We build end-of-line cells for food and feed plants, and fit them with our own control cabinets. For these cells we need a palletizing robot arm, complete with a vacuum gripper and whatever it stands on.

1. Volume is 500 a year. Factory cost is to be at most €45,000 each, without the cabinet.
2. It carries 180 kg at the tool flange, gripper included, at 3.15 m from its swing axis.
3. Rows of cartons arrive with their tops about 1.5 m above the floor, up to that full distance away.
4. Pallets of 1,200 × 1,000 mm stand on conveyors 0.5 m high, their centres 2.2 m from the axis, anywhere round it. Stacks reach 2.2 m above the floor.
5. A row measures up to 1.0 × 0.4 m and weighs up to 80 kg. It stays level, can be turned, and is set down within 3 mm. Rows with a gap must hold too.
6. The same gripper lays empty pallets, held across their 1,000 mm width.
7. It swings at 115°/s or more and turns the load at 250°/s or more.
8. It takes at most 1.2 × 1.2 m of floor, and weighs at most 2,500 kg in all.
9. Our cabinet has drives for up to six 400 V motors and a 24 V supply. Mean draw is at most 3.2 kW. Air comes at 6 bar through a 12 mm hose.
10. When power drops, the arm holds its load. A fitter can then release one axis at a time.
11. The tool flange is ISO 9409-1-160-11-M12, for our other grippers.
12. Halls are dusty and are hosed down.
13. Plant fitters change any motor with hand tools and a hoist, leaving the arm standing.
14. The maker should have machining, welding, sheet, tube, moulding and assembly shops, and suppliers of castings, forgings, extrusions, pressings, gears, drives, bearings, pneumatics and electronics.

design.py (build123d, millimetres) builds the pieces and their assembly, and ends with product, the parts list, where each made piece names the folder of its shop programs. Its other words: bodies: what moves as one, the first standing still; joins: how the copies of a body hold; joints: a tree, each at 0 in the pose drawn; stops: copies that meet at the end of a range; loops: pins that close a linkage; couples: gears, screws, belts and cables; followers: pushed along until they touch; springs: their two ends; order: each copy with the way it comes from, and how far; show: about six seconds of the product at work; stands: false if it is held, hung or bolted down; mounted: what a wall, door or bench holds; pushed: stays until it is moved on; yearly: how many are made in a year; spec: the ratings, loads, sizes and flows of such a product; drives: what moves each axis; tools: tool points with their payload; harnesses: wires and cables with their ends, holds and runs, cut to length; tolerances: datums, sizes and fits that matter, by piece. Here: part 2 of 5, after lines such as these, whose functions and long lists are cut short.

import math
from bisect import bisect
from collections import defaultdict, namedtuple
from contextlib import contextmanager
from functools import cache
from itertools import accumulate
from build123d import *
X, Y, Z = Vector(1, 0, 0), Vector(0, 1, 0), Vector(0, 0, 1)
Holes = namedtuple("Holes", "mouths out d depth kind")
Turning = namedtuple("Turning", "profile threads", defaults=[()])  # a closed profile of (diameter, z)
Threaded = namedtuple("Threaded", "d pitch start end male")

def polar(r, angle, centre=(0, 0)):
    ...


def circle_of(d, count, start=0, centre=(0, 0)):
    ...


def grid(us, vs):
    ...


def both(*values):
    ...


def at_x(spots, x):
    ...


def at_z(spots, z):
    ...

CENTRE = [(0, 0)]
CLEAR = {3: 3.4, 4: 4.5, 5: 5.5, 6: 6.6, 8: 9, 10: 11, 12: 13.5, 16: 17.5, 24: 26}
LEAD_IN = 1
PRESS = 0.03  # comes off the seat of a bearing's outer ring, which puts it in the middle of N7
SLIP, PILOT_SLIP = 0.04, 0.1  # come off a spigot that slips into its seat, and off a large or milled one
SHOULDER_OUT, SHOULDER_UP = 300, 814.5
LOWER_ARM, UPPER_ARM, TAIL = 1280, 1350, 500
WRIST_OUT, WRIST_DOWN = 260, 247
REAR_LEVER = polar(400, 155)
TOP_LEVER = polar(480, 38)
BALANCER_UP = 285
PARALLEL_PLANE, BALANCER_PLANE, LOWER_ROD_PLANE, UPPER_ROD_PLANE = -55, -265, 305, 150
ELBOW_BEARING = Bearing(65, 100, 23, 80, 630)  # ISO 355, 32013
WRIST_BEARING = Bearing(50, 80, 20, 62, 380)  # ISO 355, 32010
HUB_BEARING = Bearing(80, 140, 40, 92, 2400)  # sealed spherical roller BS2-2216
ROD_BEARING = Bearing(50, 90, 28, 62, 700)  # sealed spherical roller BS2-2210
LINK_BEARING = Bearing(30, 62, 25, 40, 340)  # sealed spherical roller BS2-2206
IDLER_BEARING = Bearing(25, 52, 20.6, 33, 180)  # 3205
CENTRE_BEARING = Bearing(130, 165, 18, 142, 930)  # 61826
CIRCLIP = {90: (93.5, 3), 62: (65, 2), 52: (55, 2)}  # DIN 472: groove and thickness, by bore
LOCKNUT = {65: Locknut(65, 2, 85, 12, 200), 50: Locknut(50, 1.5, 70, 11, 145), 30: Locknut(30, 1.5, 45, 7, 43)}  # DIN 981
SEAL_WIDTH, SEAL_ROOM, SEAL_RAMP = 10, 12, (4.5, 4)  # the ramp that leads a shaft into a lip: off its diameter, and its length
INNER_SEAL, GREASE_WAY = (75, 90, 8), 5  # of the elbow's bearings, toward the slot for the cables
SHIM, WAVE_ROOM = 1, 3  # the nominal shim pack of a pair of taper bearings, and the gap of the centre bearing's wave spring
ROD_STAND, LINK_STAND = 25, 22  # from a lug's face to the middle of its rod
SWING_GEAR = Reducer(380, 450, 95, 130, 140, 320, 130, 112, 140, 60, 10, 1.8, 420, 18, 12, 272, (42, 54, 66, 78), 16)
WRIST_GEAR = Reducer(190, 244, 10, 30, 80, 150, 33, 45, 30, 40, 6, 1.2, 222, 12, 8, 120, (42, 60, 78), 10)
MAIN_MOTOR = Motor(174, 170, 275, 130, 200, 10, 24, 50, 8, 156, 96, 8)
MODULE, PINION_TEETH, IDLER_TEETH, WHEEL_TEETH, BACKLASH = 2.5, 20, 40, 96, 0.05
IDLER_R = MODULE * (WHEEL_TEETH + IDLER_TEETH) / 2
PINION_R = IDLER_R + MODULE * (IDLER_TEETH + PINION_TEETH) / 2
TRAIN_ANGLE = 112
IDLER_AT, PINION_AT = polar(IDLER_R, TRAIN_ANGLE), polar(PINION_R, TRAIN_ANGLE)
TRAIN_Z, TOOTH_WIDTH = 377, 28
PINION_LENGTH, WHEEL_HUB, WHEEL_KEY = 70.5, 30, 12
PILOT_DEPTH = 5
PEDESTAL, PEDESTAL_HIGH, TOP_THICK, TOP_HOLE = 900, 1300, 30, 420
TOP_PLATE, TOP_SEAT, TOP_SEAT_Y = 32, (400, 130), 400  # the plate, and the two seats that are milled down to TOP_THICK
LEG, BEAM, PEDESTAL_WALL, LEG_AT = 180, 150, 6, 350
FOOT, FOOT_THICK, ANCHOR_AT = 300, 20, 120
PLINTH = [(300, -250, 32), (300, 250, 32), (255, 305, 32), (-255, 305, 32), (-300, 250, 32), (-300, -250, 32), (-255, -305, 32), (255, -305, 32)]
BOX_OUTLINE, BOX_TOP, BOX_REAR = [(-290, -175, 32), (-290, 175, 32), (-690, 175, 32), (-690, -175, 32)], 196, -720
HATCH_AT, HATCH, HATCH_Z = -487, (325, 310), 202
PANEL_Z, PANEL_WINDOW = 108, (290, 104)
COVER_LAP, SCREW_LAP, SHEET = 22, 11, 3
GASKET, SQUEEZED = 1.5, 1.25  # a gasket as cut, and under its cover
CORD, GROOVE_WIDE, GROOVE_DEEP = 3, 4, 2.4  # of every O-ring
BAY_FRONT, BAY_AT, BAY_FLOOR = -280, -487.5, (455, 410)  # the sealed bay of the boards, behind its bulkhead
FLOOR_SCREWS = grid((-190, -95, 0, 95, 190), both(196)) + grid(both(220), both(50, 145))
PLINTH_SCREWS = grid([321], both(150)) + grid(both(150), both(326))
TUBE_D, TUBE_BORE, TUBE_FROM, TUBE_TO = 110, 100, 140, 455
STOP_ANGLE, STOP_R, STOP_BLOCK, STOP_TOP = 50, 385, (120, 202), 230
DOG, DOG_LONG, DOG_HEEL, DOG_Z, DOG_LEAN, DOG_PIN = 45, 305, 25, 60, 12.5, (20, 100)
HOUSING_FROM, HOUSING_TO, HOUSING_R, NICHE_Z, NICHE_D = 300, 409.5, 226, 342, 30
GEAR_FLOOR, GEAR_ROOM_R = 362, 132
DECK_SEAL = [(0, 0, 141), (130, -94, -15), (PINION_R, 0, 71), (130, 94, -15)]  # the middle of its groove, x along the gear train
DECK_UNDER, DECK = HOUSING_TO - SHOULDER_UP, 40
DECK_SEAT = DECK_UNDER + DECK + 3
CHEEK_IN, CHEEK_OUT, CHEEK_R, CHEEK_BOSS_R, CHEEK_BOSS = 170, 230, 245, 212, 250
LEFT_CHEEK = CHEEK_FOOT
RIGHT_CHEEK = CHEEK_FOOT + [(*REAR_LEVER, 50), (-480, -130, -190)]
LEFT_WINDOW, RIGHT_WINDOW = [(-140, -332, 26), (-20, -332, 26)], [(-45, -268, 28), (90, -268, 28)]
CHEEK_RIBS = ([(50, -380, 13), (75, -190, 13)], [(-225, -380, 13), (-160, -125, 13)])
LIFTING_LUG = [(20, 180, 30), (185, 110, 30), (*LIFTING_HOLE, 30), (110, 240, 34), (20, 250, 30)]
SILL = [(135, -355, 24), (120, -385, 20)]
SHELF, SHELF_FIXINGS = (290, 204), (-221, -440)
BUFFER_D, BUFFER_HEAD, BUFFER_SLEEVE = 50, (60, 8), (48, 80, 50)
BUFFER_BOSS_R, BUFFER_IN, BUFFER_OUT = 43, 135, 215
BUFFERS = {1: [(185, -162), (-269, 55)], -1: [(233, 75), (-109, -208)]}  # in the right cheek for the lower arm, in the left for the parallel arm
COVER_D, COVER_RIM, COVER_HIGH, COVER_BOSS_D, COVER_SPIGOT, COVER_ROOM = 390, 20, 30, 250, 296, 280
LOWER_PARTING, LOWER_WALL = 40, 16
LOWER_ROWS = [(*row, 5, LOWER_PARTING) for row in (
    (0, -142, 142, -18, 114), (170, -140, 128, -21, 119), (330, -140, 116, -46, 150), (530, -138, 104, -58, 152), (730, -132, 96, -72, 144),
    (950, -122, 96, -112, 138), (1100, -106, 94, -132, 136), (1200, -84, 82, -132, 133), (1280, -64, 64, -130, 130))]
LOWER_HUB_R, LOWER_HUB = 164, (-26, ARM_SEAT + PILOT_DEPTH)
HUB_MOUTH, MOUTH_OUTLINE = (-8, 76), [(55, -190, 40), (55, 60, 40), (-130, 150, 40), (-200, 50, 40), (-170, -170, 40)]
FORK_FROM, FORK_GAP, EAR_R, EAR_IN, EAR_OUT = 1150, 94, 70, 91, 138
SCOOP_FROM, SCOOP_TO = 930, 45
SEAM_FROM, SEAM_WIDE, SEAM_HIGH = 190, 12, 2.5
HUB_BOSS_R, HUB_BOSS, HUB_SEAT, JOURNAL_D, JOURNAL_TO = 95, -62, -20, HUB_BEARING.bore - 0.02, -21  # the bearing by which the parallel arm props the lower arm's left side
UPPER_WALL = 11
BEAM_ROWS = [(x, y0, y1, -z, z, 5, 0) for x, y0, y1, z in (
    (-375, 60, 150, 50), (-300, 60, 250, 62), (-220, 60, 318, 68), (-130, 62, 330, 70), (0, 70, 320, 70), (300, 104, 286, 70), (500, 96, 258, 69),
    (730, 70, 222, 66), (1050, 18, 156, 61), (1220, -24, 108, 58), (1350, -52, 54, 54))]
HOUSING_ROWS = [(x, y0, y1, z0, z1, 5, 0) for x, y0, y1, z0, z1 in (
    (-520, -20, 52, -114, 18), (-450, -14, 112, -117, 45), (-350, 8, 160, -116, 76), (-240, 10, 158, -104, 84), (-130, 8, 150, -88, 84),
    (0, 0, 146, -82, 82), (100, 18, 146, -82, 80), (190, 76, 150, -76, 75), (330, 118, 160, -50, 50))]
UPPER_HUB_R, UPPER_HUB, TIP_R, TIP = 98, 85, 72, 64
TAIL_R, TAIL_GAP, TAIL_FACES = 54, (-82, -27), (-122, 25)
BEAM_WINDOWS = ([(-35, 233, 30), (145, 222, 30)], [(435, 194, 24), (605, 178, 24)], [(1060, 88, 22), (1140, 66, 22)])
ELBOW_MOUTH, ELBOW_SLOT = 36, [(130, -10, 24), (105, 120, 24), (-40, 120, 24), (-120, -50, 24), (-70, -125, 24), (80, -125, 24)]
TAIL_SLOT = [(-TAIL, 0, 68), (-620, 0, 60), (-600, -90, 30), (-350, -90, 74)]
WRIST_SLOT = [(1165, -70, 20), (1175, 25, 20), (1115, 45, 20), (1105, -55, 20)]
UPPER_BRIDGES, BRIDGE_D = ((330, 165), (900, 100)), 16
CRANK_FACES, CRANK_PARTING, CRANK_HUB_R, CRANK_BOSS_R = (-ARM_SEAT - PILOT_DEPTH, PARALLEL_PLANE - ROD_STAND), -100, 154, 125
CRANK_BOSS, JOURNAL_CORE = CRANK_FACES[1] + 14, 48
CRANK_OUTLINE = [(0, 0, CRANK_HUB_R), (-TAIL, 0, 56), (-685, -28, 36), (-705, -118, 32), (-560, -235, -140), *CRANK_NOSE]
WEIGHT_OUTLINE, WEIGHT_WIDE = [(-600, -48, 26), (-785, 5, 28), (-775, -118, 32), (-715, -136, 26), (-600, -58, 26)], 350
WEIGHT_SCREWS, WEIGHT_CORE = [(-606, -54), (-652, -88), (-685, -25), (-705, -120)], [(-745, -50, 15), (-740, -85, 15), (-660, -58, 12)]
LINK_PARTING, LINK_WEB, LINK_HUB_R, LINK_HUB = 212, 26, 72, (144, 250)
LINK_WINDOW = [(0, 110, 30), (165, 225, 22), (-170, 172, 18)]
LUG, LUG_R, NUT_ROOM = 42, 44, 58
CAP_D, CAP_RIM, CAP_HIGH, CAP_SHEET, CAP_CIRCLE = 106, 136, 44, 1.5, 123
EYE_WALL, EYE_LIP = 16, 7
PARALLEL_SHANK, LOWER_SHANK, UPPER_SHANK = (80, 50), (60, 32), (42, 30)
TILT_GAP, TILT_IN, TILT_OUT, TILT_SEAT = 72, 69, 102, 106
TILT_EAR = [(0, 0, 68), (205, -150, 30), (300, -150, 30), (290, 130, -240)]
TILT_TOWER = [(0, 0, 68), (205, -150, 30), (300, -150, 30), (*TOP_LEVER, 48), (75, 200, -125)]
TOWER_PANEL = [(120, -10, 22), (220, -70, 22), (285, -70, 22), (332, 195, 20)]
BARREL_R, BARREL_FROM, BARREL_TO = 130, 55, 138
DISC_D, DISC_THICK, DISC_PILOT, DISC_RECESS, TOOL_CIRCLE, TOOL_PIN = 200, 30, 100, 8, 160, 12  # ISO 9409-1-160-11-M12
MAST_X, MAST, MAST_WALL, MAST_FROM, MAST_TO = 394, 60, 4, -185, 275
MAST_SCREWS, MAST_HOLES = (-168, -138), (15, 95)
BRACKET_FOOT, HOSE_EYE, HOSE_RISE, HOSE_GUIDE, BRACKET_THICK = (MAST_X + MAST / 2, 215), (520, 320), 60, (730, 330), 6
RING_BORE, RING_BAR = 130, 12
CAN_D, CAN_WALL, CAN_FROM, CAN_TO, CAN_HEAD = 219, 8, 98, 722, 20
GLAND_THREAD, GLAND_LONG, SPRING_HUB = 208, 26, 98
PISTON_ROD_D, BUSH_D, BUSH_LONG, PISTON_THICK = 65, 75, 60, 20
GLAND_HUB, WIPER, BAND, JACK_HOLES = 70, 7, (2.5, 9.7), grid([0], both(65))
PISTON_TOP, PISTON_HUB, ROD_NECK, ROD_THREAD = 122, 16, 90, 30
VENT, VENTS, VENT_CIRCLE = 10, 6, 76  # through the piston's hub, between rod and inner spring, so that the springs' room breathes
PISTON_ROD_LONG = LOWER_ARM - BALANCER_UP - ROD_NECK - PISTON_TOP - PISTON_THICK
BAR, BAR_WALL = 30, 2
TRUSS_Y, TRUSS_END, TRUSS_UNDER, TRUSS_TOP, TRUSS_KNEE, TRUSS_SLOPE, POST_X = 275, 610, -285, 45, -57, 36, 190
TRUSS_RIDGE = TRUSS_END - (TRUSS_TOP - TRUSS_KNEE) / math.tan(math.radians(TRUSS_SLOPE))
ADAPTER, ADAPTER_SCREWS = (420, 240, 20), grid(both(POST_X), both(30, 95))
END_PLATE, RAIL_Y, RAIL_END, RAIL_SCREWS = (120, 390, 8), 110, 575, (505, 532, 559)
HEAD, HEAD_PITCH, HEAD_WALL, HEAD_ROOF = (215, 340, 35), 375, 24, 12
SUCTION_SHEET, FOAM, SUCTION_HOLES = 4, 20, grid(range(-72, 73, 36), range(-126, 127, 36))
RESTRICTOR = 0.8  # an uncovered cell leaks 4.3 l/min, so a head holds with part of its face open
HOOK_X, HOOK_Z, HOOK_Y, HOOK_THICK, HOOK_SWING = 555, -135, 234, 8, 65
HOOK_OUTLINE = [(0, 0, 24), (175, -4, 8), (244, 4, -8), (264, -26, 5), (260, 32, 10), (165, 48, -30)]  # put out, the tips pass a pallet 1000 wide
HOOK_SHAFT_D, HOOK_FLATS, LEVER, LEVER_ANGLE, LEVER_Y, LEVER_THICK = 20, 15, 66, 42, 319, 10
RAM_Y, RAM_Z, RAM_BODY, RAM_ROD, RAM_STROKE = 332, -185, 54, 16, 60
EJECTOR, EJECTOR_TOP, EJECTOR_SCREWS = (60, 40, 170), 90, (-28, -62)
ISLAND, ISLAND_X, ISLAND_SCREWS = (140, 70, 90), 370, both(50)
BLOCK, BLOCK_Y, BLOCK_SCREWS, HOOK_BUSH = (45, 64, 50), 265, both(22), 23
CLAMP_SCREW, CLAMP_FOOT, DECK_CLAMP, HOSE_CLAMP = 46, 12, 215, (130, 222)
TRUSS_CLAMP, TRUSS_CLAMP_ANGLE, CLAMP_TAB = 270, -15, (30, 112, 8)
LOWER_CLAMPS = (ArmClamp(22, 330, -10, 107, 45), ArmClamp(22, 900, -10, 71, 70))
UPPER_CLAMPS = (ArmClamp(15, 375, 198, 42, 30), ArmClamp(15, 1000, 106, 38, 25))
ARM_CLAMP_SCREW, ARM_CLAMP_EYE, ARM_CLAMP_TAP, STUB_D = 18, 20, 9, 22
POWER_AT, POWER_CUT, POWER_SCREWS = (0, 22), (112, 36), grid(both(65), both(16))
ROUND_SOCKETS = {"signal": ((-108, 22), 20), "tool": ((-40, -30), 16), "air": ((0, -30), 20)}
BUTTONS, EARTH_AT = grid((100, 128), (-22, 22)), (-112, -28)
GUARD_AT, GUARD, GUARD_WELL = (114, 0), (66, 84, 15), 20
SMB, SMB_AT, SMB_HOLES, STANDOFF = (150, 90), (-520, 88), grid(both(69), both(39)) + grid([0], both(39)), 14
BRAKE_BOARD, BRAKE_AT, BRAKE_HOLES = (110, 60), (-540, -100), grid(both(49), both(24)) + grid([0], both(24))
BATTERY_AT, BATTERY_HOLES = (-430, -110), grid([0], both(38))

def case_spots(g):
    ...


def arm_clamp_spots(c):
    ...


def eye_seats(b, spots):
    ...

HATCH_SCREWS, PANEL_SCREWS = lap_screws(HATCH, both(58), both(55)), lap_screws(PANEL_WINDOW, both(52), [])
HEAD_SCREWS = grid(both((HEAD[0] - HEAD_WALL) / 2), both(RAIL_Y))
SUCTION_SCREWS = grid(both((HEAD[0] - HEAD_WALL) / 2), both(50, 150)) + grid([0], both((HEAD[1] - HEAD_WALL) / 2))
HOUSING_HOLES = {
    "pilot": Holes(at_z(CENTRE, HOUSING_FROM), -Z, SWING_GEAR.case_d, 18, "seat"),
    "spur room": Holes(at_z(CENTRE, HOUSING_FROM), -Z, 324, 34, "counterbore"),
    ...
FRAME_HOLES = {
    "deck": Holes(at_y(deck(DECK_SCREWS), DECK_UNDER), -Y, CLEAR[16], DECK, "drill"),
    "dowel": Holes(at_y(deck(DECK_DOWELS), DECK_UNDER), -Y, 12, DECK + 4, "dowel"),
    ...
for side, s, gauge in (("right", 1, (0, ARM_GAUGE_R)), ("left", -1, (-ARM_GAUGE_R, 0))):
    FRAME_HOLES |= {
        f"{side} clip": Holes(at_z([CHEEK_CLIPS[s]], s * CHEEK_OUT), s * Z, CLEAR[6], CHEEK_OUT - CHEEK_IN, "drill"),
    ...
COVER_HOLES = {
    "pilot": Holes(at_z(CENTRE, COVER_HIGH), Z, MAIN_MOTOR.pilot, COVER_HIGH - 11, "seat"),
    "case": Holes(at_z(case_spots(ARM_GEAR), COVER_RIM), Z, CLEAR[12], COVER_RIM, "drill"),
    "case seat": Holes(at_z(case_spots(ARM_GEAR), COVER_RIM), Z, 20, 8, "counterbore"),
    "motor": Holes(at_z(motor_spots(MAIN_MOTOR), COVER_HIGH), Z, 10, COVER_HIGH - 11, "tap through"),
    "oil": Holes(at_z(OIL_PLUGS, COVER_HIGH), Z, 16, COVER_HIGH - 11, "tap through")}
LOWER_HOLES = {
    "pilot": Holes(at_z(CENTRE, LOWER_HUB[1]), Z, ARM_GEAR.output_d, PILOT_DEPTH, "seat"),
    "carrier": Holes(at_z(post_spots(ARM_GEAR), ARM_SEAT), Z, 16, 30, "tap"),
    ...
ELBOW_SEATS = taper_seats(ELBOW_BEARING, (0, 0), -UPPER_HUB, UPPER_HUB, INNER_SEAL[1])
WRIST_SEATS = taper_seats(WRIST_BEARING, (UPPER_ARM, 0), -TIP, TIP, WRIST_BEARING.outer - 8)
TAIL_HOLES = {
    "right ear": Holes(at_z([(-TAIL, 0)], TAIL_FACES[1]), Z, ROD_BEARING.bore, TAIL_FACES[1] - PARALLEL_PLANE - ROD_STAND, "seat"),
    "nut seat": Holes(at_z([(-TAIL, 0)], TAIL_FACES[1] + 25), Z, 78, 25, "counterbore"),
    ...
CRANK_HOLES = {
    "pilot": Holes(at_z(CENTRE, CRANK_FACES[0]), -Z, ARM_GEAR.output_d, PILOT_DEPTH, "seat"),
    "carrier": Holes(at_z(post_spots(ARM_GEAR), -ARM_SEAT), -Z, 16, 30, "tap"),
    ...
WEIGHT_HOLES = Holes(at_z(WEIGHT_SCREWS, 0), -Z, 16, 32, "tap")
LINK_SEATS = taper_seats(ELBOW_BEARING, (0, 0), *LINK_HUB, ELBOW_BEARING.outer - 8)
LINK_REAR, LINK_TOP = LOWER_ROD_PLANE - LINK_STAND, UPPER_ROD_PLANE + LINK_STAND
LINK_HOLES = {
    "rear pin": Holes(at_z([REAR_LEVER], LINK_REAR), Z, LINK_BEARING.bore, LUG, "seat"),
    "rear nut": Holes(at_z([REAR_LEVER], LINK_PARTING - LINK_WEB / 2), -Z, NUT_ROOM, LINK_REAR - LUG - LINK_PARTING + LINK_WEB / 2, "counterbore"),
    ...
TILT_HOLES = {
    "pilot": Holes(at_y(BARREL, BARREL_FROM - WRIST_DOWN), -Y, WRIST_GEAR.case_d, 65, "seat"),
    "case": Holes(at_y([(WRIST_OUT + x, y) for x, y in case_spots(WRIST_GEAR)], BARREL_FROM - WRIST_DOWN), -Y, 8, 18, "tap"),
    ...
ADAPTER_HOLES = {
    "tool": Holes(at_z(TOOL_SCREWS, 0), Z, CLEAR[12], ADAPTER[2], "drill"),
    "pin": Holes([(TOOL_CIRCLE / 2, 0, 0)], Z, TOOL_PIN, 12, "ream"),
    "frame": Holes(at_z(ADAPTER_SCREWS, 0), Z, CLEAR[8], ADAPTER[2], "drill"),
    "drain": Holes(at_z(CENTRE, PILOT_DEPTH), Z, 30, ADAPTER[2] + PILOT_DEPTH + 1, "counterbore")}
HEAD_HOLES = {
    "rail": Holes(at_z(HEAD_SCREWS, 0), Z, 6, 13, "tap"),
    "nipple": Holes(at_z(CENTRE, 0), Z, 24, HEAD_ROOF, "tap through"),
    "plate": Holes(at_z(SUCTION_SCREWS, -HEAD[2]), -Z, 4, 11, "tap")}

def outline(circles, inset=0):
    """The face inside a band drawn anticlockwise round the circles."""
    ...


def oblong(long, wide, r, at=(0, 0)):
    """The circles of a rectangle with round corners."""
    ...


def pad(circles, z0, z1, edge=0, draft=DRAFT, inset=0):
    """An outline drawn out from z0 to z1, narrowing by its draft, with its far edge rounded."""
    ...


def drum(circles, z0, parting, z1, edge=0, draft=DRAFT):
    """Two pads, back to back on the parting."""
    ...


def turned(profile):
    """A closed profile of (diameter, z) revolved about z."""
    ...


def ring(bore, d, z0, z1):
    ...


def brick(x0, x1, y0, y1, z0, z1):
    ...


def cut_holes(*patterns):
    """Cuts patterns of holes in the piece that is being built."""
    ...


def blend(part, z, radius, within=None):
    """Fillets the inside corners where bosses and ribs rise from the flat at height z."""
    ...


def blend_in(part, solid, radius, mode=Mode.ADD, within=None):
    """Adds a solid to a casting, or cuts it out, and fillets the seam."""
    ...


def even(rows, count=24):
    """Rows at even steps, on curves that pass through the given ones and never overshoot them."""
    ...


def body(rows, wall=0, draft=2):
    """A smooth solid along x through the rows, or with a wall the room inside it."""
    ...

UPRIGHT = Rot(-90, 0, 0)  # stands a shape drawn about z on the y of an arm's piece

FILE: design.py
def gear_housing_casting(stock=0):
    top, under, train = HOUSING_TO + stock, HOUSING_FROM - stock, Rot(0, 0, TRAIN_ANGLE)
    with BuildPart() as part:
        add(drum([(0, 0, HOUSING_R)], under, HOUSING_FROM + 12, top))
        blend_in(part, train * drum([(IDLER_R, 0, 78), (PINION_R, 0, 82)], under, HOUSING_FROM + 12, top), 8)
        blend_in(part, Rot(0, 0, STOP_ANGLE + 180) * drum([(215, 0, 62), (STOP_R, 0, 17)], under, HOUSING_FROM + 12, NICHE_Z - 8), 6)
        add(pad([(0, 0, GEAR_ROOM_R)], HOUSING_TO + 6, GEAR_FLOOR, 5), mode=Mode.SUBTRACT)
        add(train * pad([(IDLER_R - 30, 0, 62), (PINION_R - 20, 0, 60)], HOUSING_TO + 6, GEAR_FLOOR, 5), mode=Mode.SUBTRACT)
        add(pad([(*IDLER_AT, 20)], GEAR_FLOOR, TRAIN_Z + 2 + stock, draft=10))
        blend(part, GEAR_FLOOR, 4, lambda at: math.dist((at.X, at.Y), IDLER_AT) < 25)
    return part.part


def make_gear_housing():
    with BuildPart() as part:
        add(gear_housing_casting())
        cut_holes(*HOUSING_HOLES.values())
        with BuildSketch(Plane.XY.offset(HOUSING_TO).rotated((0, 0, TRAIN_ANGLE))):
            add(outline(DECK_SEAL, -GROOVE_WIDE / 2))
            add(outline(DECK_SEAL, GROOVE_WIDE / 2), mode=Mode.SUBTRACT)
        extrude(amount=-GROOVE_DEEP, mode=Mode.SUBTRACT)
        for x, y in case_spots(SWING_GEAR)[1:-1]:
            add(pad([(x, y, NICHE_D / 2), (x * 1.1, y * 1.1, NICHE_D / 2)], NICHE_Z, HOUSING_TO, draft=0), mode=Mode.SUBTRACT)
    return part.part


def cheek(s, stock=0):
    """The right (1) or left (-1) cheek of the frame."""
    with BuildPart() as part:
        add(pad(RIGHT_CHEEK if s > 0 else LEFT_CHEEK, s * CHEEK_IN, s * CHEEK_OUT, 12))
        add(pad([(0, 0, CHEEK_BOSS_R)], s * CHEEK_OUT, s * CHEEK_BOSS, 5, draft=10))
        blend(part, s * CHEEK_OUT, 6)
        if s > 0:
            add(pad([(*REAR_LEVER, 35)], CHEEK_OUT, LINK_REAR + stock, draft=3))
        else:
            blend_in(part, pad([(0, 200, 75), (0, BALANCER_UP, 46)], -CHEEK_IN, -CHEEK_OUT + 4, 8), 8)
            add(pad([(0, BALANCER_UP, 36)], -CHEEK_OUT + 4, BALANCER_PLANE + ROD_STAND - stock))
            add(pad([(0, BALANCER_UP, 34)], -CHEEK_IN, -CHEEK_IN + 3 + stock))
            blend_in(part, pad(LIFTING_LUG, -CHEEK_IN, -CHEEK_IN - 34, 8), 6)
            blend_in(part, [pad(rib, 2 - CHEEK_OUT, -CHEEK_OUT - 13, 5, draft=10) for rib in CHEEK_RIBS], 4)
        blend_in(part, pad(RIGHT_WINDOW if s > 0 else LEFT_WINDOW, s * (CHEEK_OUT + 1), s * (CHEEK_IN - 1), draft=2), 8, Mode.SUBTRACT, lambda at: abs(at.Z) > CHEEK_IN + 1)
        add([drum([(*at, BUFFER_BOSS_R)], s * BUFFER_IN, s * (CHEEK_IN - 5), s * (CHEEK_OUT + 5), 4) for at in BUFFERS[s]])
    return part.part


def frame_casting(stock=0):
    front = SHOULDER_OUT + SILL[0][0]
    with BuildPart() as part:
        add([cheek(1, stock), cheek(-1, stock)])
        for plan in ([(0, 0, HOUSING_R - 4), (front - 10, -180, 20), (front - 10, 180, 20)], oblong(*SHELF, 22, (PINION_AT[0] + 50, PINION_AT[1]))):
            add(Pos(-SHOULDER_OUT, 0) * UPRIGHT * pad(plan, DECK_UNDER - 15, DECK_UNDER + DECK, draft=0))
        add(pad(SILL, -CHEEK_IN, CHEEK_IN, draft=0))
        add(Pos(-SHOULDER_OUT, 0) * UPRIGHT * pad(oblong(172, 172, 36, PINION_AT), DECK_UNDER + DECK, DECK_SEAT + stock, draft=0))
        split(bisect_by=Plane((0, DECK_UNDER - stock, 0), z_dir=Y))
        fillet([e for e in part.edges().filter_by(Axis.X) if math.dist((e.center().Y, abs(e.center().Z)), (DECK_UNDER + DECK, CHEEK_IN)) < 1e-3], 12)
        if stock:
            add(brick(HOUSING_R + 8 - SHOULDER_OUT, CHEEK_R, DECK_UNDER - stock, DECK_UNDER, -CHEEK_BOSS, CHEEK_BOSS), mode=Mode.SUBTRACT)
    return part.part


def make_frame():
    with BuildPart() as part:
        add(frame_casting())
        cut_holes(*FRAME_HOLES.values())
    return part.part


def spur_room():
    """The hollow of the gearbox cover, with its core's print."""
    return drum([(0, 0, COVER_ROOM / 2)], -30, -2, 11, 3)


def gearbox_cover_casting(stock=0):
    with BuildPart() as part:
        add(drum([(0, 0, COVER_D / 2)], -4 - stock, -2, COVER_RIM))
        fillet(part.edges().group_by(Axis.Z)[-1], 5)
        add(pad([(0, 0, COVER_BOSS_D / 2 + 6)], COVER_RIM, COVER_HIGH + stock, draft=30))
        blend(part, COVER_RIM, 8)
        add(spur_room(), mode=Mode.SUBTRACT)
    return part.part


def make_gearbox_cover():
    with BuildPart() as part:
        add(gearbox_cover_casting())
        add(turned([(COVER_SPIGOT - PILOT_SLIP - 2, -4), (COVER_D + 2, -4), (COVER_D + 2, 0), (COVER_SPIGOT - PILOT_SLIP, 0), (COVER_SPIGOT - PILOT_SLIP, -3)]), mode=Mode.SUBTRACT)
        cut_holes(*COVER_HOLES.values())
    return part.part


def parting_seam():
    """The ridge that the mould's parting leaves along the front of the lower arm."""
    rows = [row for row in even(LOWER_ROWS) if SEAM_FROM < row[0] < SCOOP_FROM + 50]
    return Solid.make_loft([Wire.make_polygon([(x, y - SEAM_HIGH, LOWER_PARTING), *((x, y + SEAM_HIGH, LOWER_PARTING + z) for z in both(SEAM_WIDE))]) for x, y, *_ in rows])


def clamp_stubs(clamps):
    return [Pos(*at) * ring(0, STUB_D, c.seat, c.seat + c.screw) for c in clamps for at in arm_clamp_spots(c)]


@cache
def lower_arm_outside(stock=0):
    with BuildPart() as part:
        add(body(LOWER_ROWS, draft=6))
        add(drum([(0, 0, LOWER_HUB_R)], LOWER_HUB[0], LOWER_PARTING, LOWER_HUB[1], 10))
        add(pad([(0, 0, HUB_BOSS_R)], LOWER_HUB[0], HUB_BOSS - stock, draft=3))
        blend(part, LOWER_HUB[0], 10, lambda at: math.hypot(at.X, at.Y) < HUB_BOSS_R + 1)
        blend_in(part, drum([(LOWER_ARM, 0, EAR_R + 3)], -EAR_OUT - stock, LOWER_PARTING, EAR_OUT + stock), 4)
        add(parting_seam())
    return part.part


@cache
def lower_arm_room(stock=0):
    """The hollow of the lower arm, from the mouth in its hub to the gap of its fork."""
    with BuildPart() as gap:
        with BuildSketch():
            Polygon((SCOOP_FROM, 100), (FORK_FROM, SCOOP_TO), (FORK_FROM, -SCOOP_TO), (SCOOP_FROM, -126), (SCOOP_FROM, -210), (LOWER_ARM + 130, -210), (LOWER_ARM + 130, 170), (SCOOP_FROM, 170), align=None)
        extrude(amount=FORK_GAP, both=True)
        add(Pos(LOWER_ARM, 0) * ring(0, 92, EAR_IN - stock, FORK_GAP), mode=Mode.SUBTRACT)
    with BuildPart() as part:
        add(body([(40, -134, 130, -14, 84, 5, LOWER_PARTING), (170, *LOWER_ROWS[1][1:4], 96, 5, LOWER_PARTING), *LOWER_ROWS[2:5], (950, -116, 92, -100, 102, 5, LOWER_PARTING), (1170, -50, 50, -84, 86, 5, LOWER_PARTING)], LOWER_WALL, draft=6))
        add(drum(MOUTH_OUTLINE, HUB_MOUTH[0], LOWER_PARTING, HUB_MOUTH[1], 26))
        add(gap.part)
        add(clamp_stubs(LOWER_CLAMPS), mode=Mode.SUBTRACT)
    return part.part


def make_lower_arm():
    with BuildPart() as part:
        add(lower_arm_outside())
        add(lower_arm_room(), mode=Mode.SUBTRACT)
        cut_holes(*LOWER_HOLES.values())
    return part.part


@cache
def upper_arm_outside(stock=0):
    with BuildPart() as part:
        add(body(BEAM_ROWS))
        add(body(HOUSING_ROWS))
        add(drum([(0, 0, UPPER_HUB_R)], -UPPER_HUB - stock, 0, UPPER_HUB + stock))
        blend_in(part, drum([(UPPER_ARM, 0, TIP_R)], -TIP - stock, 0, TIP + stock), 6)
        add(drum([(-TAIL, 0, TAIL_R + 3)], TAIL_FACES[0] - stock, 0, TAIL_FACES[1] + 4))
    return part.part


def tail_gap(stock=0):
    with BuildPart() as part:
        add(pad(TAIL_SLOT, *TAIL_GAP, draft=0))
        add(Pos(-TAIL, 0) * ring(0, 68, PARALLEL_PLANE + ROD_STAND - stock, TAIL_GAP[1]), mode=Mode.SUBTRACT)
    return part.part


def beam_windows():
    """Two windows through both walls, a hand hole in the right wall, and the slot by which the wrist's cables leave."""
    return [drum(w, -130, 0, 130, draft=1) for w in BEAM_WINDOWS[:2]] + [pad(BEAM_WINDOWS[2], 0, 130, draft=1), drum(WRIST_SLOT, -26, 0, 26, 12)]


@cache
def upper_arm_room():
    with BuildPart() as part:
        add(body([(-320, 30, 190, -58, 58, 5, 0), (-220, 26, 312, -68, 68, 5, 0), (-130, 28, 330, -70, 70, 5, 0), *BEAM_ROWS[4:-1], (1272, -37, 88, -56, 56, 5, 0)], UPPER_WALL))
        add(body([(-425, -8, 126, -116, 52, 5, 0), *HOUSING_ROWS[2:5]], UPPER_WALL + 7))
        add(drum(ELBOW_SLOT, -ELBOW_MOUTH, 0, ELBOW_MOUTH, 14))
        add(beam_windows())
        add([Pos(*at) * ring(0, BRIDGE_D, -80, 80) for at in UPPER_BRIDGES] + clamp_stubs(UPPER_CLAMPS), mode=Mode.SUBTRACT)
    return part.part


def make_upper_arm():
    with BuildPart() as part:
        add(upper_arm_outside())
        add([upper_arm_room(), tail_gap()], mode=Mode.SUBTRACT)
        cut_holes(*ELBOW_SEATS.values(), *WRIST_SEATS.values(), *TAIL_HOLES.values())
    return part.part


def parallel_arm_casting(stock=0):
    out, inside = CRANK_FACES
    with BuildPart() as part:
        add(drum(CRANK_OUTLINE, out + 5, CRANK_PARTING, inside - 4, 8))
        add(pad([(0, 0, CRANK_HUB_R - 13)], out + 5, out, draft=10))
        blend(part, out + 5, 3)
        add(pad([(0, 0, CRANK_BOSS_R)], inside - 4, CRANK_BOSS, 8))
        blend(part, inside - 4, 4)
        # The journal slides in its bearing, so that each reducer alone locates its arm along the axis
        add(pad([(0, 0, HUB_BEARING.bore / 2 + 2 * stock)], CRANK_BOSS, JOURNAL_TO + stock, draft=3) if stock else turned(stepped(CRANK_BOSS - 2, (JOURNAL_D, JOURNAL_TO))))
        add(pad([(0, 0, JOURNAL_CORE / 2)], JOURNAL_TO + 6, inside - 8, 8, draft=3), mode=Mode.SUBTRACT)
        add(drum([(-TAIL, 0, 44)], out - stock, CRANK_PARTING, inside + stock))
        add(pad([(*WEIGHT_SCREWS[k], 24) for k in (0, 2, 3, 1)], CRANK_PARTING, inside + stock))
    return part.part


def make_parallel_arm():
    with BuildPart() as part:
        add(parallel_arm_casting())
        cut_holes(*CRANK_HOLES.values())
    return part.part


def weight_core():
    return drum(WEIGHT_CORE, -40, WEIGHT_WIDE / 2, WEIGHT_WIDE + 40, draft=1)


def counterweight_casting(stock=0):
    with BuildPart() as part:
        add(pad(WEIGHT_OUTLINE, WEIGHT_WIDE / 2, WEIGHT_WIDE, 14))
        add(pad(WEIGHT_OUTLINE, WEIGHT_WIDE / 2, -stock))
        add(weight_core(), mode=Mode.SUBTRACT)
    return part.part


def make_counterweight():
    with BuildPart() as part:
        add(counterweight_casting())
        cut_holes(WEIGHT_HOLES)
    return part.part


def link_casting(stock=0):
    left, right = LINK_PARTING - LINK_WEB / 2, LINK_PARTING + LINK_WEB / 2
    with BuildPart() as part:
        add(drum([(0, 0, LINK_HUB_R - 6), (*TOP_LEVER, LUG_R), (*REAR_LEVER, LUG_R + 6)], left, LINK_PARTING, right, 6))
        blend_in(part, [pad(LINK_WINDOW, face, LINK_PARTING, draft=8) for face in (right + 1, left - 1)], 6, Mode.SUBTRACT)
        blend_in(part, drum([(0, 0, LINK_HUB_R)], LINK_HUB[0] - stock, LINK_PARTING, LINK_HUB[1] + stock), 8)
        blend_in(part, pad([(*REAR_LEVER, LUG_R - 4)], LINK_PARTING, LINK_REAR + stock), 3)
        blend_in(part, pad([(*TOP_LEVER, 34)], LINK_PARTING, LINK_TOP - stock), 3)
    return part.part


def make_link():
    with BuildPart() as part:
        add(link_casting())
        cut_holes(*LINK_SEATS.values(), *LINK_HOLES.values())
    return part.part


def rod_casting(long, shank, b, stock=0):
    top, r, (deep, thick) = b.width / 2 + EYE_LIP, b.outer / 2 + EYE_WALL, shank
    half = [(0, r - 8, top - 6), (r + 25, deep / 2 + 2, min(top - 4, thick / 2)), (3 * r + 40, deep / 2, thick / 2)]
    rows = half + [(long - x, y, z) for x, y, z in half[::-1]]
    with BuildPart() as part:
        add(body([(x, -y, y, -z, z, 4, 0) for x, y, z in rows]))
        add([drum(oblong(2 * r, 2 * r, r - 4, (x, 0)), -top - stock, 0, top + stock, draft=1) for x in (0, long)])
    return part.part


def circlip_groove(b, z):
    d, thick = CIRCLIP[b.outer]
    return ring(0, d, z, z + thick + 0.15)


def make_rod(long, shank, b):
    with BuildPart() as part:
        add(rod_casting(long, shank, b))
        cut_holes(*eye_seats(b, [(0, 0), (long, 0)]).values())
        add([Pos(x, 0) * circlip_groove(b, b.width / 2) for x in (0, long)], mode=Mode.SUBTRACT)
    return part.part


def make_parallel_rod():
    return make_rod(LOWER_ARM, PARALLEL_SHANK, ROD_BEARING)


def make_lower_rod():
    return make_rod(LOWER_ARM, LOWER_SHANK, LINK_BEARING)


def make_upper_rod():
    return make_rod(UPPER_ARM, UPPER_SHANK, LINK_BEARING)


def tilt_housing_casting(stock=0):
    barrel = Pos(WRIST_OUT, -WRIST_DOWN) * UPRIGHT
    with BuildPart() as part:
        add(barrel * pad([(0, 0, BARREL_R)], BARREL_FROM - stock, BARREL_TO - 3, 10, draft=0))
        add(barrel * brick(-WRIST_OUT, WRIST_OUT, 4 - BARREL_R, BARREL_R - 4, 0, BARREL_TO), mode=Mode.INTERSECT)  # flats to lie on
        add(barrel * pad(oblong(132, 132, 44), BARREL_TO - 3, BARREL_TO + stock, draft=0))
        add(brick(MAST_X - 20, MAST_X, MAST_FROM, MAST_SCREWS[1] + 12, -MAST / 2, MAST / 2))
        for s, plate in ((1, TILT_TOWER), (-1, TILT_EAR)):
            blend_in(part, pad(plate, s * TILT_GAP, s * TILT_OUT, 9), 4)
            add(pad([(0, 0, 52)], s * TILT_OUT, s * (TILT_SEAT + stock), draft=10))
        blend_in(part, pad(TOWER_PANEL, TILT_OUT + 1, TILT_OUT - 15, 6, draft=10), 6, Mode.SUBTRACT)
        add(pad([(*TOP_LEVER, 36)], TILT_OUT, UPPER_ROD_PLANE - LINK_STAND + stock, draft=5))
        add(ring(0, 68, TILT_IN - stock, TILT_GAP))
    return part.part


def make_tilt_housing():
    with BuildPart() as part:
        add(tilt_housing_casting())
        cut_holes(*TILT_HOLES.values())
    return part.part


# Turned pieces

def stepped(start, *steps, bore=0, lead=LEAD_IN):
    """The profile of a shaft or bush: from z = start through steps of (diameter, to z), with a lead-in at both ends."""
    points, z = [], start
    for d, to in steps:
        points += [(d, z), (d, to)]
        z = to
    first, last = steps[0][0], steps[-1][0]
    return [(bore, start), (first - 2 * lead, start), (first, start + lead), *points[1:-1], (last, z - lead), (last - 2 * lead, z), (bore, z)]


def ramped(profile, d, *ends):
    """The profile, with a ramp for a seal's lip at these ends of its diameter d."""
    less, long = SEAL_RAMP
    first = next(k for k, point in enumerate(profile) if point[0] == d)
    before, (low, high), after = profile[:first], profile[first:first + 2], profile[first + 2:]
    for z in ends:
        if z <= low[1]:
            before, low = [point for point in before if point[0] < d - less or point[1] < z] + [(d - less, z)], (d, z + long)
        else:
            high, after = (d, z - long), [(d - less, z)] + [point for point in after if point[0] < d - less or point[1] > z]
    return [*before, low, high, *after]


def relief(t):
    """Root diameter and ends of the groove that a thread runs out into."""
    way = math.copysign(1, t.start - t.end)
    return t.d + (-1.5 if t.male else 0.5) * t.pitch, *sorted((t.end, t.end + way * 3 * t.pitch))


def make_turning(turning, *holes):
    with BuildPart() as part:
        with BuildSketch(Plane.XZ):
            Polygon(*[(d / 2, z) for d, z in turning.profile], align=None)
        revolve(axis=Axis.Z)
        for t in turning.threads:
            root, z0, z1 = relief(t)
            if t.male:
                add(ring(root, t.d + 1, z0, z1), mode=Mode.SUBTRACT)
            elif t.end not in (turning.profile[0][1], max(z for _, z in turning.profile)):
                add(ring(0, root, z0, z1), mode=Mode.SUBTRACT)
        cut_holes(*holes)
    return part.part


def pivot_pin(b, stand, lug, head):
    """A headed pin: it draws bearing and spacer against a lug, whose face is z = 0."""
    nut, seat = LOCKNUT[b.bore], stand + b.width / 2
    tip = -lug - nut.width - 3
    return Turning(stepped(tip, (b.bore - 0.02, seat), (b.collar - 0.02, seat + head)), [Threaded(nut.d, nut.pitch, tip, -lug + 4 * nut.pitch, True)])


def spacer(bore, d, long):
    return Turning(stepped(0, (d, long), bore=bore + 0.1, lead=0.5))


def seal_spacer(bore, d, long):
    return Turning(ramped(spacer(bore, d, long).profile, d, 0, long))


ELBOW_CONE, WRIST_CONE = UPPER_HUB - SEAL_ROOM, TIP - SEAL_ROOM
ELBOW_SPACER = EAR_IN - ELBOW_CONE
ELBOW_NUT, BALANCER_NUT = LINK_HUB[1] - SEAL_ROOM + ELBOW_SPACER, BALANCER_PLANE - ROD_BEARING.width / 2
PIN_LUGS = {"crank": CRANK_HOLES["pin"].depth, "balancer": FRAME_HOLES["balancer pin"].depth, "tail": TAIL_HOLES["right ear"].depth}
CAN_BORE, CAN_LONG = CAN_D - 2 * CAN_WALL, CAN_TO - 6 - CAN_FROM
ELBOW_TRACK, WRIST_TRACK, TUBE_TRACK, ROD_TRACK = ELBOW_BEARING.collar - 0.02, WRIST_BEARING.collar - 0.02, TUBE_D - SLIP, PISTON_ROD_D - 0.06  # ground, for the lips that run on them
TURNED = {
    "Elbow shaft": Turning(ramped(stepped(BALANCER_NUT - 14, (ROD_BEARING.bore - 0.02, BALANCER_NUT + ROD_BEARING.width), (ELBOW_TRACK, -ELBOW_CONE), (ELBOW_BEARING.bore - 0.02, ELBOW_NUT + 15)), ELBOW_TRACK, -ELBOW_CONE),
                           [Threaded(50, 1.5, BALANCER_NUT - 14, BALANCER_NUT + 6, True), Threaded(65, 2, ELBOW_NUT + 15, ELBOW_NUT - 8, True)]),
    "Wrist shaft": Turning(ramped(stepped(-TILT_SEAT - 2, (WRIST_TRACK, -WRIST_CONE), (WRIST_BEARING.bore - 0.02, TILT_SEAT + 14)), WRIST_TRACK, -WRIST_CONE), [Threaded(50, 1.5, TILT_SEAT + 14, TILT_SEAT - 6, True)]),
    "Crank pin": pivot_pin(ROD_BEARING, ROD_STAND, PIN_LUGS["crank"], 8),
    "Balancer pin": pivot_pin(ROD_BEARING, ROD_STAND, PIN_LUGS["balancer"], 10),
    "Tail pin": pivot_pin(ROD_BEARING, ROD_STAND, PIN_LUGS["tail"], 55),
    "Link pin": pivot_pin(LINK_BEARING, LINK_STAND, LUG, 9),
    "Frame pin": Turning(stepped(-40, (LINK_BEARING.bore - 0.02, LINK_STAND + LINK_BEARING.width / 2), (LINK_BEARING.collar, 42), bore=CLEAR[12])),
    "Idler pin": Turning([*stepped(-14, (IDLER_BEARING.bore - 0.02, IDLER_BEARING.width), (IDLER_BEARING.collar, 26), bore=CLEAR[10], lead=0.5)[:-1], (17, 26), (17, 15), (CLEAR[10], 15)]),
    "Elbow spacer": seal_spacer(ELBOW_BEARING.bore, ELBOW_BEARING.collar, ELBOW_SPACER),
    "Elbow sleeve": seal_spacer(ELBOW_BEARING.bore, INNER_SEAL[0], ELBOW_SEATS["waist"].depth - SHIM),
    "Link sleeve": spacer(ELBOW_BEARING.bore, INNER_SEAL[0], LINK_SEATS["waist"].depth - SHIM),
    "Wrist spacer": seal_spacer(WRIST_BEARING.bore, WRIST_BEARING.collar, TILT_IN - WRIST_CONE),
    "Wrist sleeve": spacer(WRIST_BEARING.bore, WRIST_BEARING.collar, WRIST_SEATS["waist"].depth - SHIM),
    "Rod spacer": spacer(ROD_BEARING.bore, ROD_BEARING.collar, ROD_STAND - ROD_BEARING.width / 2),
    "Link spacer": spacer(LINK_BEARING.bore, LINK_BEARING.collar, LINK_STAND - LINK_BEARING.width / 2),
    "Cylinder spacer": spacer(12.1, 22, RAM_Y - 8 - TRUSS_Y - BAR / 2),
    "Cable tube": Turning(ramped(stepped(TUBE_FROM, (TUBE_TRACK, TUBE_TO), bore=TUBE_BORE, lead=1.5), TUBE_TRACK, TUBE_TO)),
    "Buffer stud": Turning(stepped(BUFFER_IN - BUFFER_OUT - BUFFER_SLEEVE[2], (BUFFER_D - 1, BUFFER_IN - BUFFER_OUT), (BUFFER_D + 0.05, 0), BUFFER_HEAD)),
    "Balancer tube": Turning([(CAN_BORE, 0), (CAN_D, 0), (CAN_D, CAN_LONG), (GLAND_THREAD, CAN_LONG), (GLAND_THREAD, CAN_LONG - 34), (CAN_BORE, CAN_LONG - 34)], [Threaded(GLAND_THREAD, 2, CAN_LONG, CAN_LONG - 34, False)]),
    "Balancer gland": Turning(stepped(-GLAND_HUB, (SPRING_HUB, -GLAND_LONG), (GLAND_THREAD, -6), (CAN_D, 0), bore=BUSH_D), [Threaded(GLAND_THREAD, 2, -GLAND_LONG, -6, True)]),
    "Balancer piston": Turning(stepped(0, (CAN_BORE - 1.1, PISTON_THICK), (SPRING_HUB, PISTON_THICK + PISTON_HUB), bore=ROD_THREAD), [Threaded(ROD_THREAD, 2, PISTON_THICK + PISTON_HUB, 0, False)]),
    "Balancer rod": Turning(ramped(stepped(-PISTON_THICK, (ROD_THREAD, PISTON_HUB), (ROD_TRACK, PISTON_ROD_LONG)), ROD_TRACK, PISTON_HUB), [Threaded(ROD_THREAD, 2, -PISTON_THICK, PISTON_HUB, True)]),
    "Turning disc": Turning([(0, DISC_RECESS), (DISC_PILOT, DISC_RECESS), (DISC_PILOT, 1), (DISC_PILOT + 2, 0), *stepped(0, (DISC_D, DISC_THICK))[1:-1], (WRIST_GEAR.output_d + 2, DISC_THICK),
                             (WRIST_GEAR.output_d, DISC_THICK - 1), (WRIST_GEAR.output_d, DISC_THICK - PILOT_DEPTH), (0, DISC_THICK - PILOT_DEPTH)]),
    "Hook shaft": Turning(stepped(-TRUSS_Y - 17, (HOOK_SHAFT_D, LEVER_Y + LEVER_THICK / 2 - 0.5)))}
BAND_GROOVE = (CAN_BORE - 2 * BAND[0] - 0.1, 5, 15)  # its root, and its ends
GLAND_HOLES = Holes(at_z(circle_of(160, 2), 0), Z, 10, 12, "blind")  # for the pin spanner
PISTON_VENTS = Holes(at_z(circle_of(VENT_CIRCLE, VENTS), 0), -Z, VENT, PISTON_THICK + PISTON_HUB, "drill")
HOOK_SHAFT_HOLE = Holes(at_z(CENTRE, LEVER_Y + LEVER_THICK / 2 - 0.5), Z, 8, 18, "tap")


def make_buffer_stud():
    return make_turning(TURNED["Buffer stud"])

def make_hook_shaft():
    with BuildPart() as part:
        add(make_turning(TURNED["Hook shaft"], HOOK_SHAFT_HOLE))
        with BuildSketch(Plane.XY.offset(LEVER_Y - LEVER_THICK / 2)):
            with Locations(*grid([0], both(HOOK_FLATS / 2 + 5))):
                Rectangle(HOOK_SHAFT_D, 10)
        extrude(amount=LEVER_THICK, mode=Mode.SUBTRACT)
    return part.part


def cap_line(off):
    """Corners and radii of the link cap's section, off its inside by so much."""
    return [(0, CAP_HIGH + off), (CAP_D / 2 + off, CAP_HIGH + off), (CAP_D / 2 + off, off), (CAP_RIM / 2, off)], [34 + off, 3.5 - off]


def make_link_cap():
    with BuildPart() as part:
        with BuildSketch(Plane.XZ):
            with BuildLine():
                (inner, inner_r), (outer, outer_r) = cap_line(0), cap_line(CAP_SHEET)
                FilletPolyline(*inner, radius=inner_r)
                FilletPolyline(*outer, radius=outer_r)
                Line(inner[0], outer[0])
                Line(inner[-1], outer[-1])
            make_face()
        revolve(axis=Axis.Z)
        cut_holes(CAP_HOLES)
    return part.part


CAP_HOLES = Holes(at_z(circle_of(CAP_CIRCLE, 4), 0), -Z, CLEAR[5], CAP_SHEET, "drill")


# Gears of the swing axis

def tip_d(teeth):
    return MODULE * (teeth + 2)


def gear_face(teeth):
    """Involute teeth of 20 degrees, the first on +x."""
    r, pressure = MODULE * teeth / 2, math.radians(20)
    base, root, tip = r * math.cos(pressure), r - 1.25 * MODULE, r + MODULE
    involute = lambda a: math.tan(a) - a
    half = lambda at: math.degrees((math.pi * MODULE / 2 - BACKLASH) / (2 * r) + involute(pressure) - involute(math.acos(min(base / at, 1))))
    radii = [max(base, root) + (tip - max(base, root)) * k / 4 for k in range(5)]
    edges = []
    for k in range(teeth):
        a, step = 360 * k / teeth, 360 / teeth
        for s in (-1, 1):
            edges.append(Edge.make_spline([Vector(polar(at, a + s * half(at))) for at in radii]))
            if root < base:
                edges.append(Edge.make_line(polar(root, a + s * half(root)), polar(base, a + s * half(base))))
        edges.append(Edge.make_three_point_arc(*(polar(tip, a + s * half(tip)) for s in (-1, 0, 1))))
        edges.append(Edge.make_three_point_arc(polar(root, a + half(root)), polar(root, a + step / 2), polar(root, a + step - half(root))))
    return Face(Wire(edges))


IDLER_SEAT = IDLER_BEARING.outer - PRESS / 2  # M6, which leaves the small bearing its play
GEAR_BLANKS = {
    "Pinion": Turning(stepped(0, (tip_d(PINION_TEETH), TOOTH_WIDTH), (42, PINION_LENGTH), bore=MAIN_MOTOR.shaft, lead=0.5)),
    "Idler": Turning([*stepped(0, (tip_d(IDLER_TEETH), TOOTH_WIDTH), bore=46, lead=0.5)[:-1], (IDLER_SEAT, TOOTH_WIDTH), (IDLER_SEAT, 2), (46, 2)]),
    "Centre wheel": Turning(stepped(0, (tip_d(WHEEL_TEETH), TOOTH_WIDTH), (146, WHEEL_HUB), bore=CENTRE_BEARING.bore, lead=0.5))}
KEYWAYS = {"Pinion": (MAIN_MOTOR.key, MAIN_MOTOR.shaft / 2 + 3.3), "Centre wheel": (WHEEL_KEY, CENTRE_BEARING.bore / 2 + 3.3)}  # DIN 6885: width, and depth from the axis


def make_gear(name, teeth):
    with BuildPart() as part:
        add(make_turning(GEAR_BLANKS[name]))
        extrude(gear_face(teeth), PINION_LENGTH, dir=Z, mode=Mode.INTERSECT)
        if name in KEYWAYS:
            wide, to = KEYWAYS[name]
            add(brick(0, to, -wide / 2, wide / 2, 0, PINION_LENGTH), mode=Mode.SUBTRACT)
        else:
            add(circlip_groove(IDLER_BEARING, 2 + IDLER_BEARING.width), mode=Mode.SUBTRACT)
    return part.part


# Milled pieces

def balancer_eye_outline(neck, foot):
    return [(0, 0, ROD_BEARING.outer / 2 + EYE_WALL - 2), (neck - 3, -foot / 2 + 3, 3), (neck - 3, foot / 2 - 3, 3)]


BALANCER_EYES = {"Balancer ear": balancer_eye_outline(CAN_FROM, 140), "Balancer eye": balancer_eye_outline(ROD_NECK, 42)}


def make_eye(name):
    top = ROD_BEARING.width / 2 + EYE_LIP
    with BuildPart() as part:
        extrude(outline(BALANCER_EYES[name]), top, both=True)
        cut_holes(*eye_seats(ROD_BEARING, CENTRE).values())
        add(circlip_groove(ROD_BEARING, ROD_BEARING.width / 2), mode=Mode.SUBTRACT)
    return part.part


BLOCK_HOLES = {"bush": Holes(at_z(CENTRE, BLOCK[2] / 2), Z, HOOK_BUSH, BLOCK[2], "seat"),
               "post": Holes(at_x(grid(BLOCK_SCREWS, [TRUSS_Y - BLOCK_Y]), TRUSS_END - BAR - HOOK_X), X, 6, 17, "tap")}
BLOCK_OUTLINE = oblong(*BLOCK[:2], 3, (TRUSS_END - BAR - HOOK_X - BLOCK[0] / 2, 0))


def make_hook_block():
    with BuildPart() as part:
        extrude(outline(BLOCK_OUTLINE), BLOCK[2] / 2, both=True)
        cut_holes(*BLOCK_HOLES.values())
    return part.part


def make_adapter_plate():
    with BuildPart() as part:
        extrude(outline(oblong(*ADAPTER[:2], 10)), -ADAPTER[2])
        add(turned(stepped(-2, (DISC_PILOT - PILOT_SLIP, PILOT_DEPTH))))
        cut_holes(*ADAPTER_HOLES.values())
    return part.part


HEAD_ROOM = oblong(HEAD[0] - 2 * HEAD_WALL, HEAD[1] - 2 * HEAD_WALL, 12)


def make_suction_head():
    with BuildPart() as part:
        extrude(outline(oblong(*HEAD[:2], 6)), -HEAD[2])
        add(pad(HEAD_ROOM, -HEAD[2], -HEAD_ROOF, draft=0), mode=Mode.SUBTRACT)
        cut_holes(*HEAD_HOLES.values())
    return part.part


# Pieces cut from sheet and plate: thickness, outlines that add, outlines that cut, and round holes as (diameter, places)

Flat = namedtuple("Flat", "thick outlines windows holes")


def lid(window):
    return oblong(window[0] + 2 * COVER_LAP, window[1] + 2 * COVER_LAP, 12)


def shifted(spots, by):
    return [(x + by[0], y + by[1]) for x, y in spots]


STANDOFFS = shifted(SMB_HOLES, SMB_AT) + shifted(BRAKE_HOLES, BRAKE_AT) + shifted(BATTERY_HOLES, BATTERY_AT)
GUARD_SCREWS = shifted(grid(both(14), [0]), GUARD_AT)
EYE_SCREWS, RING_SLOT = circle_of(2 * CLAMP_SCREW, 2, HOSE_RISE - 90, HOSE_EYE), shifted(grid(both(36), [0]), HOSE_GUIDE)
FLATS = {
    "Pedestal foot": Flat(FOOT_THICK, [oblong(FOOT, FOOT, 15)], [], [(22, grid(both(ANCHOR_AT), both(ANCHOR_AT))), (30, CENTRE)]),
    "Pedestal top": Flat(TOP_PLATE, [oblong(PEDESTAL, PEDESTAL, 20)], [], [(TOP_HOLE, CENTRE)]),
    "Balancer head": Flat(CAN_HEAD, [[(0, 0, CAN_BORE / 2 - 0.1)]], [], []),
    "Floor plate": Flat(SHEET, [oblong(*BAY_FLOOR, 30)], [], [(7, FLOOR_SCREWS), (4.2, shifted(STANDOFFS, (-BAY_AT, 0)))]),
    "Floor gasket": Flat(GASKET, [oblong(*BAY_FLOOR, 30)], [oblong(BAY_FLOOR[0] - 36, BAY_FLOOR[1] - 40, 10)], [(7, FLOOR_SCREWS)]),
    "Plinth plate": Flat(SHEET, [[(x, y, r - 2) for x, y, r in PLINTH]], [BOX_OUTLINE], [(7, PLINTH_SCREWS), (30, [(60, 0), polar(STOP_R, STOP_ANGLE)])]),
    "Button guard": Flat(GUARD[2], [oblong(*GUARD[:2], 10, GUARD_AT)], [], [(GUARD_WELL, BUTTONS)]),
    "Hatch cover": Flat(SHEET, [lid(HATCH)], [], [(7, HATCH_SCREWS)]),
    "Hatch gasket": Flat(GASKET, [lid(HATCH)], [oblong(*HATCH, 20)], [(7, HATCH_SCREWS)]),
    "Connector plate": Flat(SHEET, [lid(PANEL_WINDOW)], [oblong(*POWER_CUT, 3, POWER_AT)],
                            [(7, PANEL_SCREWS), (CLEAR[4], shifted(POWER_SCREWS, POWER_AT) + GUARD_SCREWS), (12.4, BUTTONS), (CLEAR[6], [EARTH_AT]), *[(d + 0.4, [at]) for at, d in ROUND_SOCKETS.values()]]),
    "Connector gasket": Flat(GASKET, [lid(PANEL_WINDOW)], [oblong(*PANEL_WINDOW, 14)], [(7, PANEL_SCREWS)]),
    "Hose bracket": Flat(BRACKET_THICK, [[(*BRACKET_FOOT, 18), *((*at, 18) for at in EYE_SCREWS)], [(*HOSE_EYE, 14), (*RING_SLOT[1], 22)]], [[(*at, RING_BAR / 2 + 0.1) for at in RING_SLOT]], [(CLEAR[6], EYE_SCREWS)]),
    "End plate": Flat(END_PLATE[2], [oblong(*END_PLATE[:2], 6, (TRUSS_END - 5 - END_PLATE[0] / 2, 0))], [], [(CLEAR[8], grid(RAIL_SCREWS, (-RAIL_Y, 0, RAIL_Y)))]),
    "Clamp tab": Flat(CLAMP_TAB[2], [oblong(*CLAMP_TAB[:2], 6)], [], []),
    "Head gasket": Flat(GASKET, [oblong(*HEAD[:2], 6)], [HEAD_ROOM], [(5, SUCTION_SCREWS)]),
    "Suction plate": Flat(SUCTION_SHEET, [oblong(*HEAD[:2], 6)], [], [(CLEAR[4], SUCTION_SCREWS)]),
    "Foam pad": Flat(FOAM, [oblong(*HEAD[:2], 6)], [], [(24, SUCTION_HOLES), (16, SUCTION_SCREWS)]),
    "Pallet hook": Flat(HOOK_THICK, [HOOK_OUTLINE], [], [(HOOK_SHAFT_D + 0.2, CENTRE)])}


def flat_face(name):
    flat = FLATS[name]
    with BuildSketch() as sketch:
        add([outline(o) for o in flat.outlines])
        for window in flat.windows:
            add(outline(window), mode=Mode.SUBTRACT)
        for d, spots in flat.holes:
            with Locations(*spots):
                Circle(d / 2, mode=Mode.SUBTRACT)
    return sketch.face()


def make_flat(name, *holes):
    with BuildPart() as part:
        extrude(flat_face(name), FLATS[name].thick, dir=Z)
        cut_holes(*holes)
    return part.part


GUARD_HOLES = Holes(at_z(GUARD_SCREWS, 0), -Z, 4, 10.5, "tap")
HEAD_JACKS = Holes(at_z(JACK_HOLES, 0), -Z, 12, CAN_HEAD, "tap through")
RESTRICTORS = Holes(at_z(SUCTION_HOLES, SUCTION_SHEET), Z, RESTRICTOR, SUCTION_SHEET, "drill")
TAB_HOLES = Holes(at_z(grid([0], both(CLAMP_SCREW)), CLAMP_TAB[2]), Z, 6, CLAMP_TAB[2], "tap through")
LEVER_HOLE = Holes([(LEVER, 0, LEVER_THICK)], Z, 10, LEVER_THICK, "tap through")


def hook_lever_face():
    with BuildSketch() as hole:
        Circle(HOOK_SHAFT_D / 2 + 0.1)
        Rectangle(2 * HOOK_SHAFT_D, HOOK_FLATS + 0.2, mode=Mode.INTERSECT)
    with BuildSketch() as sketch:
        add(outline([(0, 0, 21), (LEVER, 0, 15)]))
        add(hole.sketch, mode=Mode.SUBTRACT)
    return sketch.face()


def make_hook_lever():
    with BuildPart() as part:
        extrude(hook_lever_face(), LEVER_THICK, dir=Z)
        cut_holes(LEVER_HOLE)
    return part.part


# Pieces sawn from square tube and bar, along x: side, wall, length, mitres and holes

Sawn = namedtuple("Sawn", "side wall long mitres holes", defaults=[(0, 0), ()])
KNEE_MITRE, RIDGE_MITRE = (90 - TRUSS_SLOPE) / 2, TRUSS_SLOPE / 2
KNEE = (TRUSS_END - BAR / 2, TRUSS_KNEE - BAR / 2 * math.tan(math.radians(KNEE_MITRE)))
RIDGE = (TRUSS_RIDGE - BAR / 2 * math.tan(math.radians(RIDGE_MITRE)), TRUSS_TOP - BAR / 2)
POST_FROM, TRUSS_GAP = TRUSS_UNDER + BAR, 2 * TRUSS_Y - BAR


def across(xs, out, side, d, depth=None, kind="drill"):
    return Holes([tuple(X * x + out * side / 2) for x in xs], out, d, depth or side, kind)


def inside_screws(xs, out, side, wall, d, access):
    """Holes for screws that clamp one wall of a tube; their heads pass through the wall opposite."""
    return [across(xs, out, side, CLEAR[d], wall), across(xs, -out, side, access, wall)]


SAWN = {
    "Pedestal leg": Sawn(LEG, PEDESTAL_WALL, PEDESTAL_HIGH - TOP_THICK - FOOT_THICK),
    "Pedestal beam": Sawn(BEAM, PEDESTAL_WALL, 2 * LEG_AT - LEG, holes=[across([LEG_AT - LEG / 2], -Z, BEAM, 8, PEDESTAL_WALL)]),
    "Hose mast": Sawn(MAST, MAST_WALL, MAST_TO - MAST_FROM, holes=[*inside_screws([y - MAST_FROM for y in MAST_SCREWS], Y, MAST, MAST_WALL, 10, 18), across([y - MAST_FROM for y in MAST_HOLES], -Z, MAST, 11, MAST_WALL)]),
    "Stop dog": Sawn(DOG, 0, DOG_LONG, holes=[across([DOG_HEEL], Z, DOG, DOG_PIN[0] + 0.25)]),
    "Bottom chord": Sawn(BAR, BAR_WALL, 2 * TRUSS_END),
    "End post": Sawn(BAR, BAR_WALL, KNEE[1] - POST_FROM, (0, -KNEE_MITRE), inside_screws([HOOK_Z + z - POST_FROM for z in BLOCK_SCREWS], Y, BAR, BAR_WALL, 6, 11)),
    "Sloping chord": Sawn(BAR, BAR_WALL, math.dist(KNEE, RIDGE), (KNEE_MITRE, -RIDGE_MITRE)),
    "Top chord": Sawn(BAR, BAR_WALL, 2 * RIDGE[0], (RIDGE_MITRE, -RIDGE_MITRE), inside_screws([RIDGE[0] - ISLAND_X + x for x in ISLAND_SCREWS], -Z, BAR, BAR_WALL, 6, 11)),
    "Inner post": Sawn(BAR, BAR_WALL, TRUSS_TOP - BAR - POST_FROM, holes=[*inside_screws([z - POST_FROM for z in EJECTOR_SCREWS], Z, BAR, BAR_WALL, 6, 11), across([RAM_Z - POST_FROM], Z, BAR, 12.1)]),
    "Cross tube": Sawn(BAR, BAR_WALL, TRUSS_GAP, holes=[across([30], -Z, BAR, 4, BAR_WALL)]),
    "Cross bar": Sawn(BAR, 0, TRUSS_GAP, holes=[across([TRUSS_GAP / 2 + y for x, y in ADAPTER_SCREWS if x > 0], -Z, BAR, 8, 18, "tap")]),
    "Head rail": Sawn(BAR, 0, 2 * RAIL_END, holes=[across([RAIL_END + x for x in both(*RAIL_SCREWS)], -Z, BAR, 8, 19, "tap"),
                                                   across([RAIL_END + k * HEAD_PITCH + x for k in (-1, 0, 1) for x, y in HEAD_SCREWS if y > 0], Z, BAR, 7)])}


def make_sawn(name):
    bar = SAWN[name]
    with BuildPart() as part:
        with BuildSketch(Plane.YZ.offset(-bar.side)):
            if bar.wall:
                RectangleRounded(bar.side, bar.side, 2 * bar.wall)
                RectangleRounded(bar.side - 2 * bar.wall, bar.side - 2 * bar.wall, bar.wall, mode=Mode.SUBTRACT)
            else:
                Rectangle(bar.side, bar.side)
        extrude(amount=bar.long + 2 * bar.side)
        split(bisect_by=Plane((0, 0, 0), z_dir=(*polar(1, -bar.mitres[0]), 0)))
        split(bisect_by=Plane((bar.long, 0, 0), z_dir=(*polar(-1, -bar.mitres[1]), 0)))
        cut_holes(*bar.holes)
    return part.part


def make_pinion():
    return make_gear("Pinion", PINION_TEETH)


def make_idler():
    return make_gear("Idler", IDLER_TEETH)


def make_centre_wheel():
    return make_gear("Centre wheel", WHEEL_TEETH)
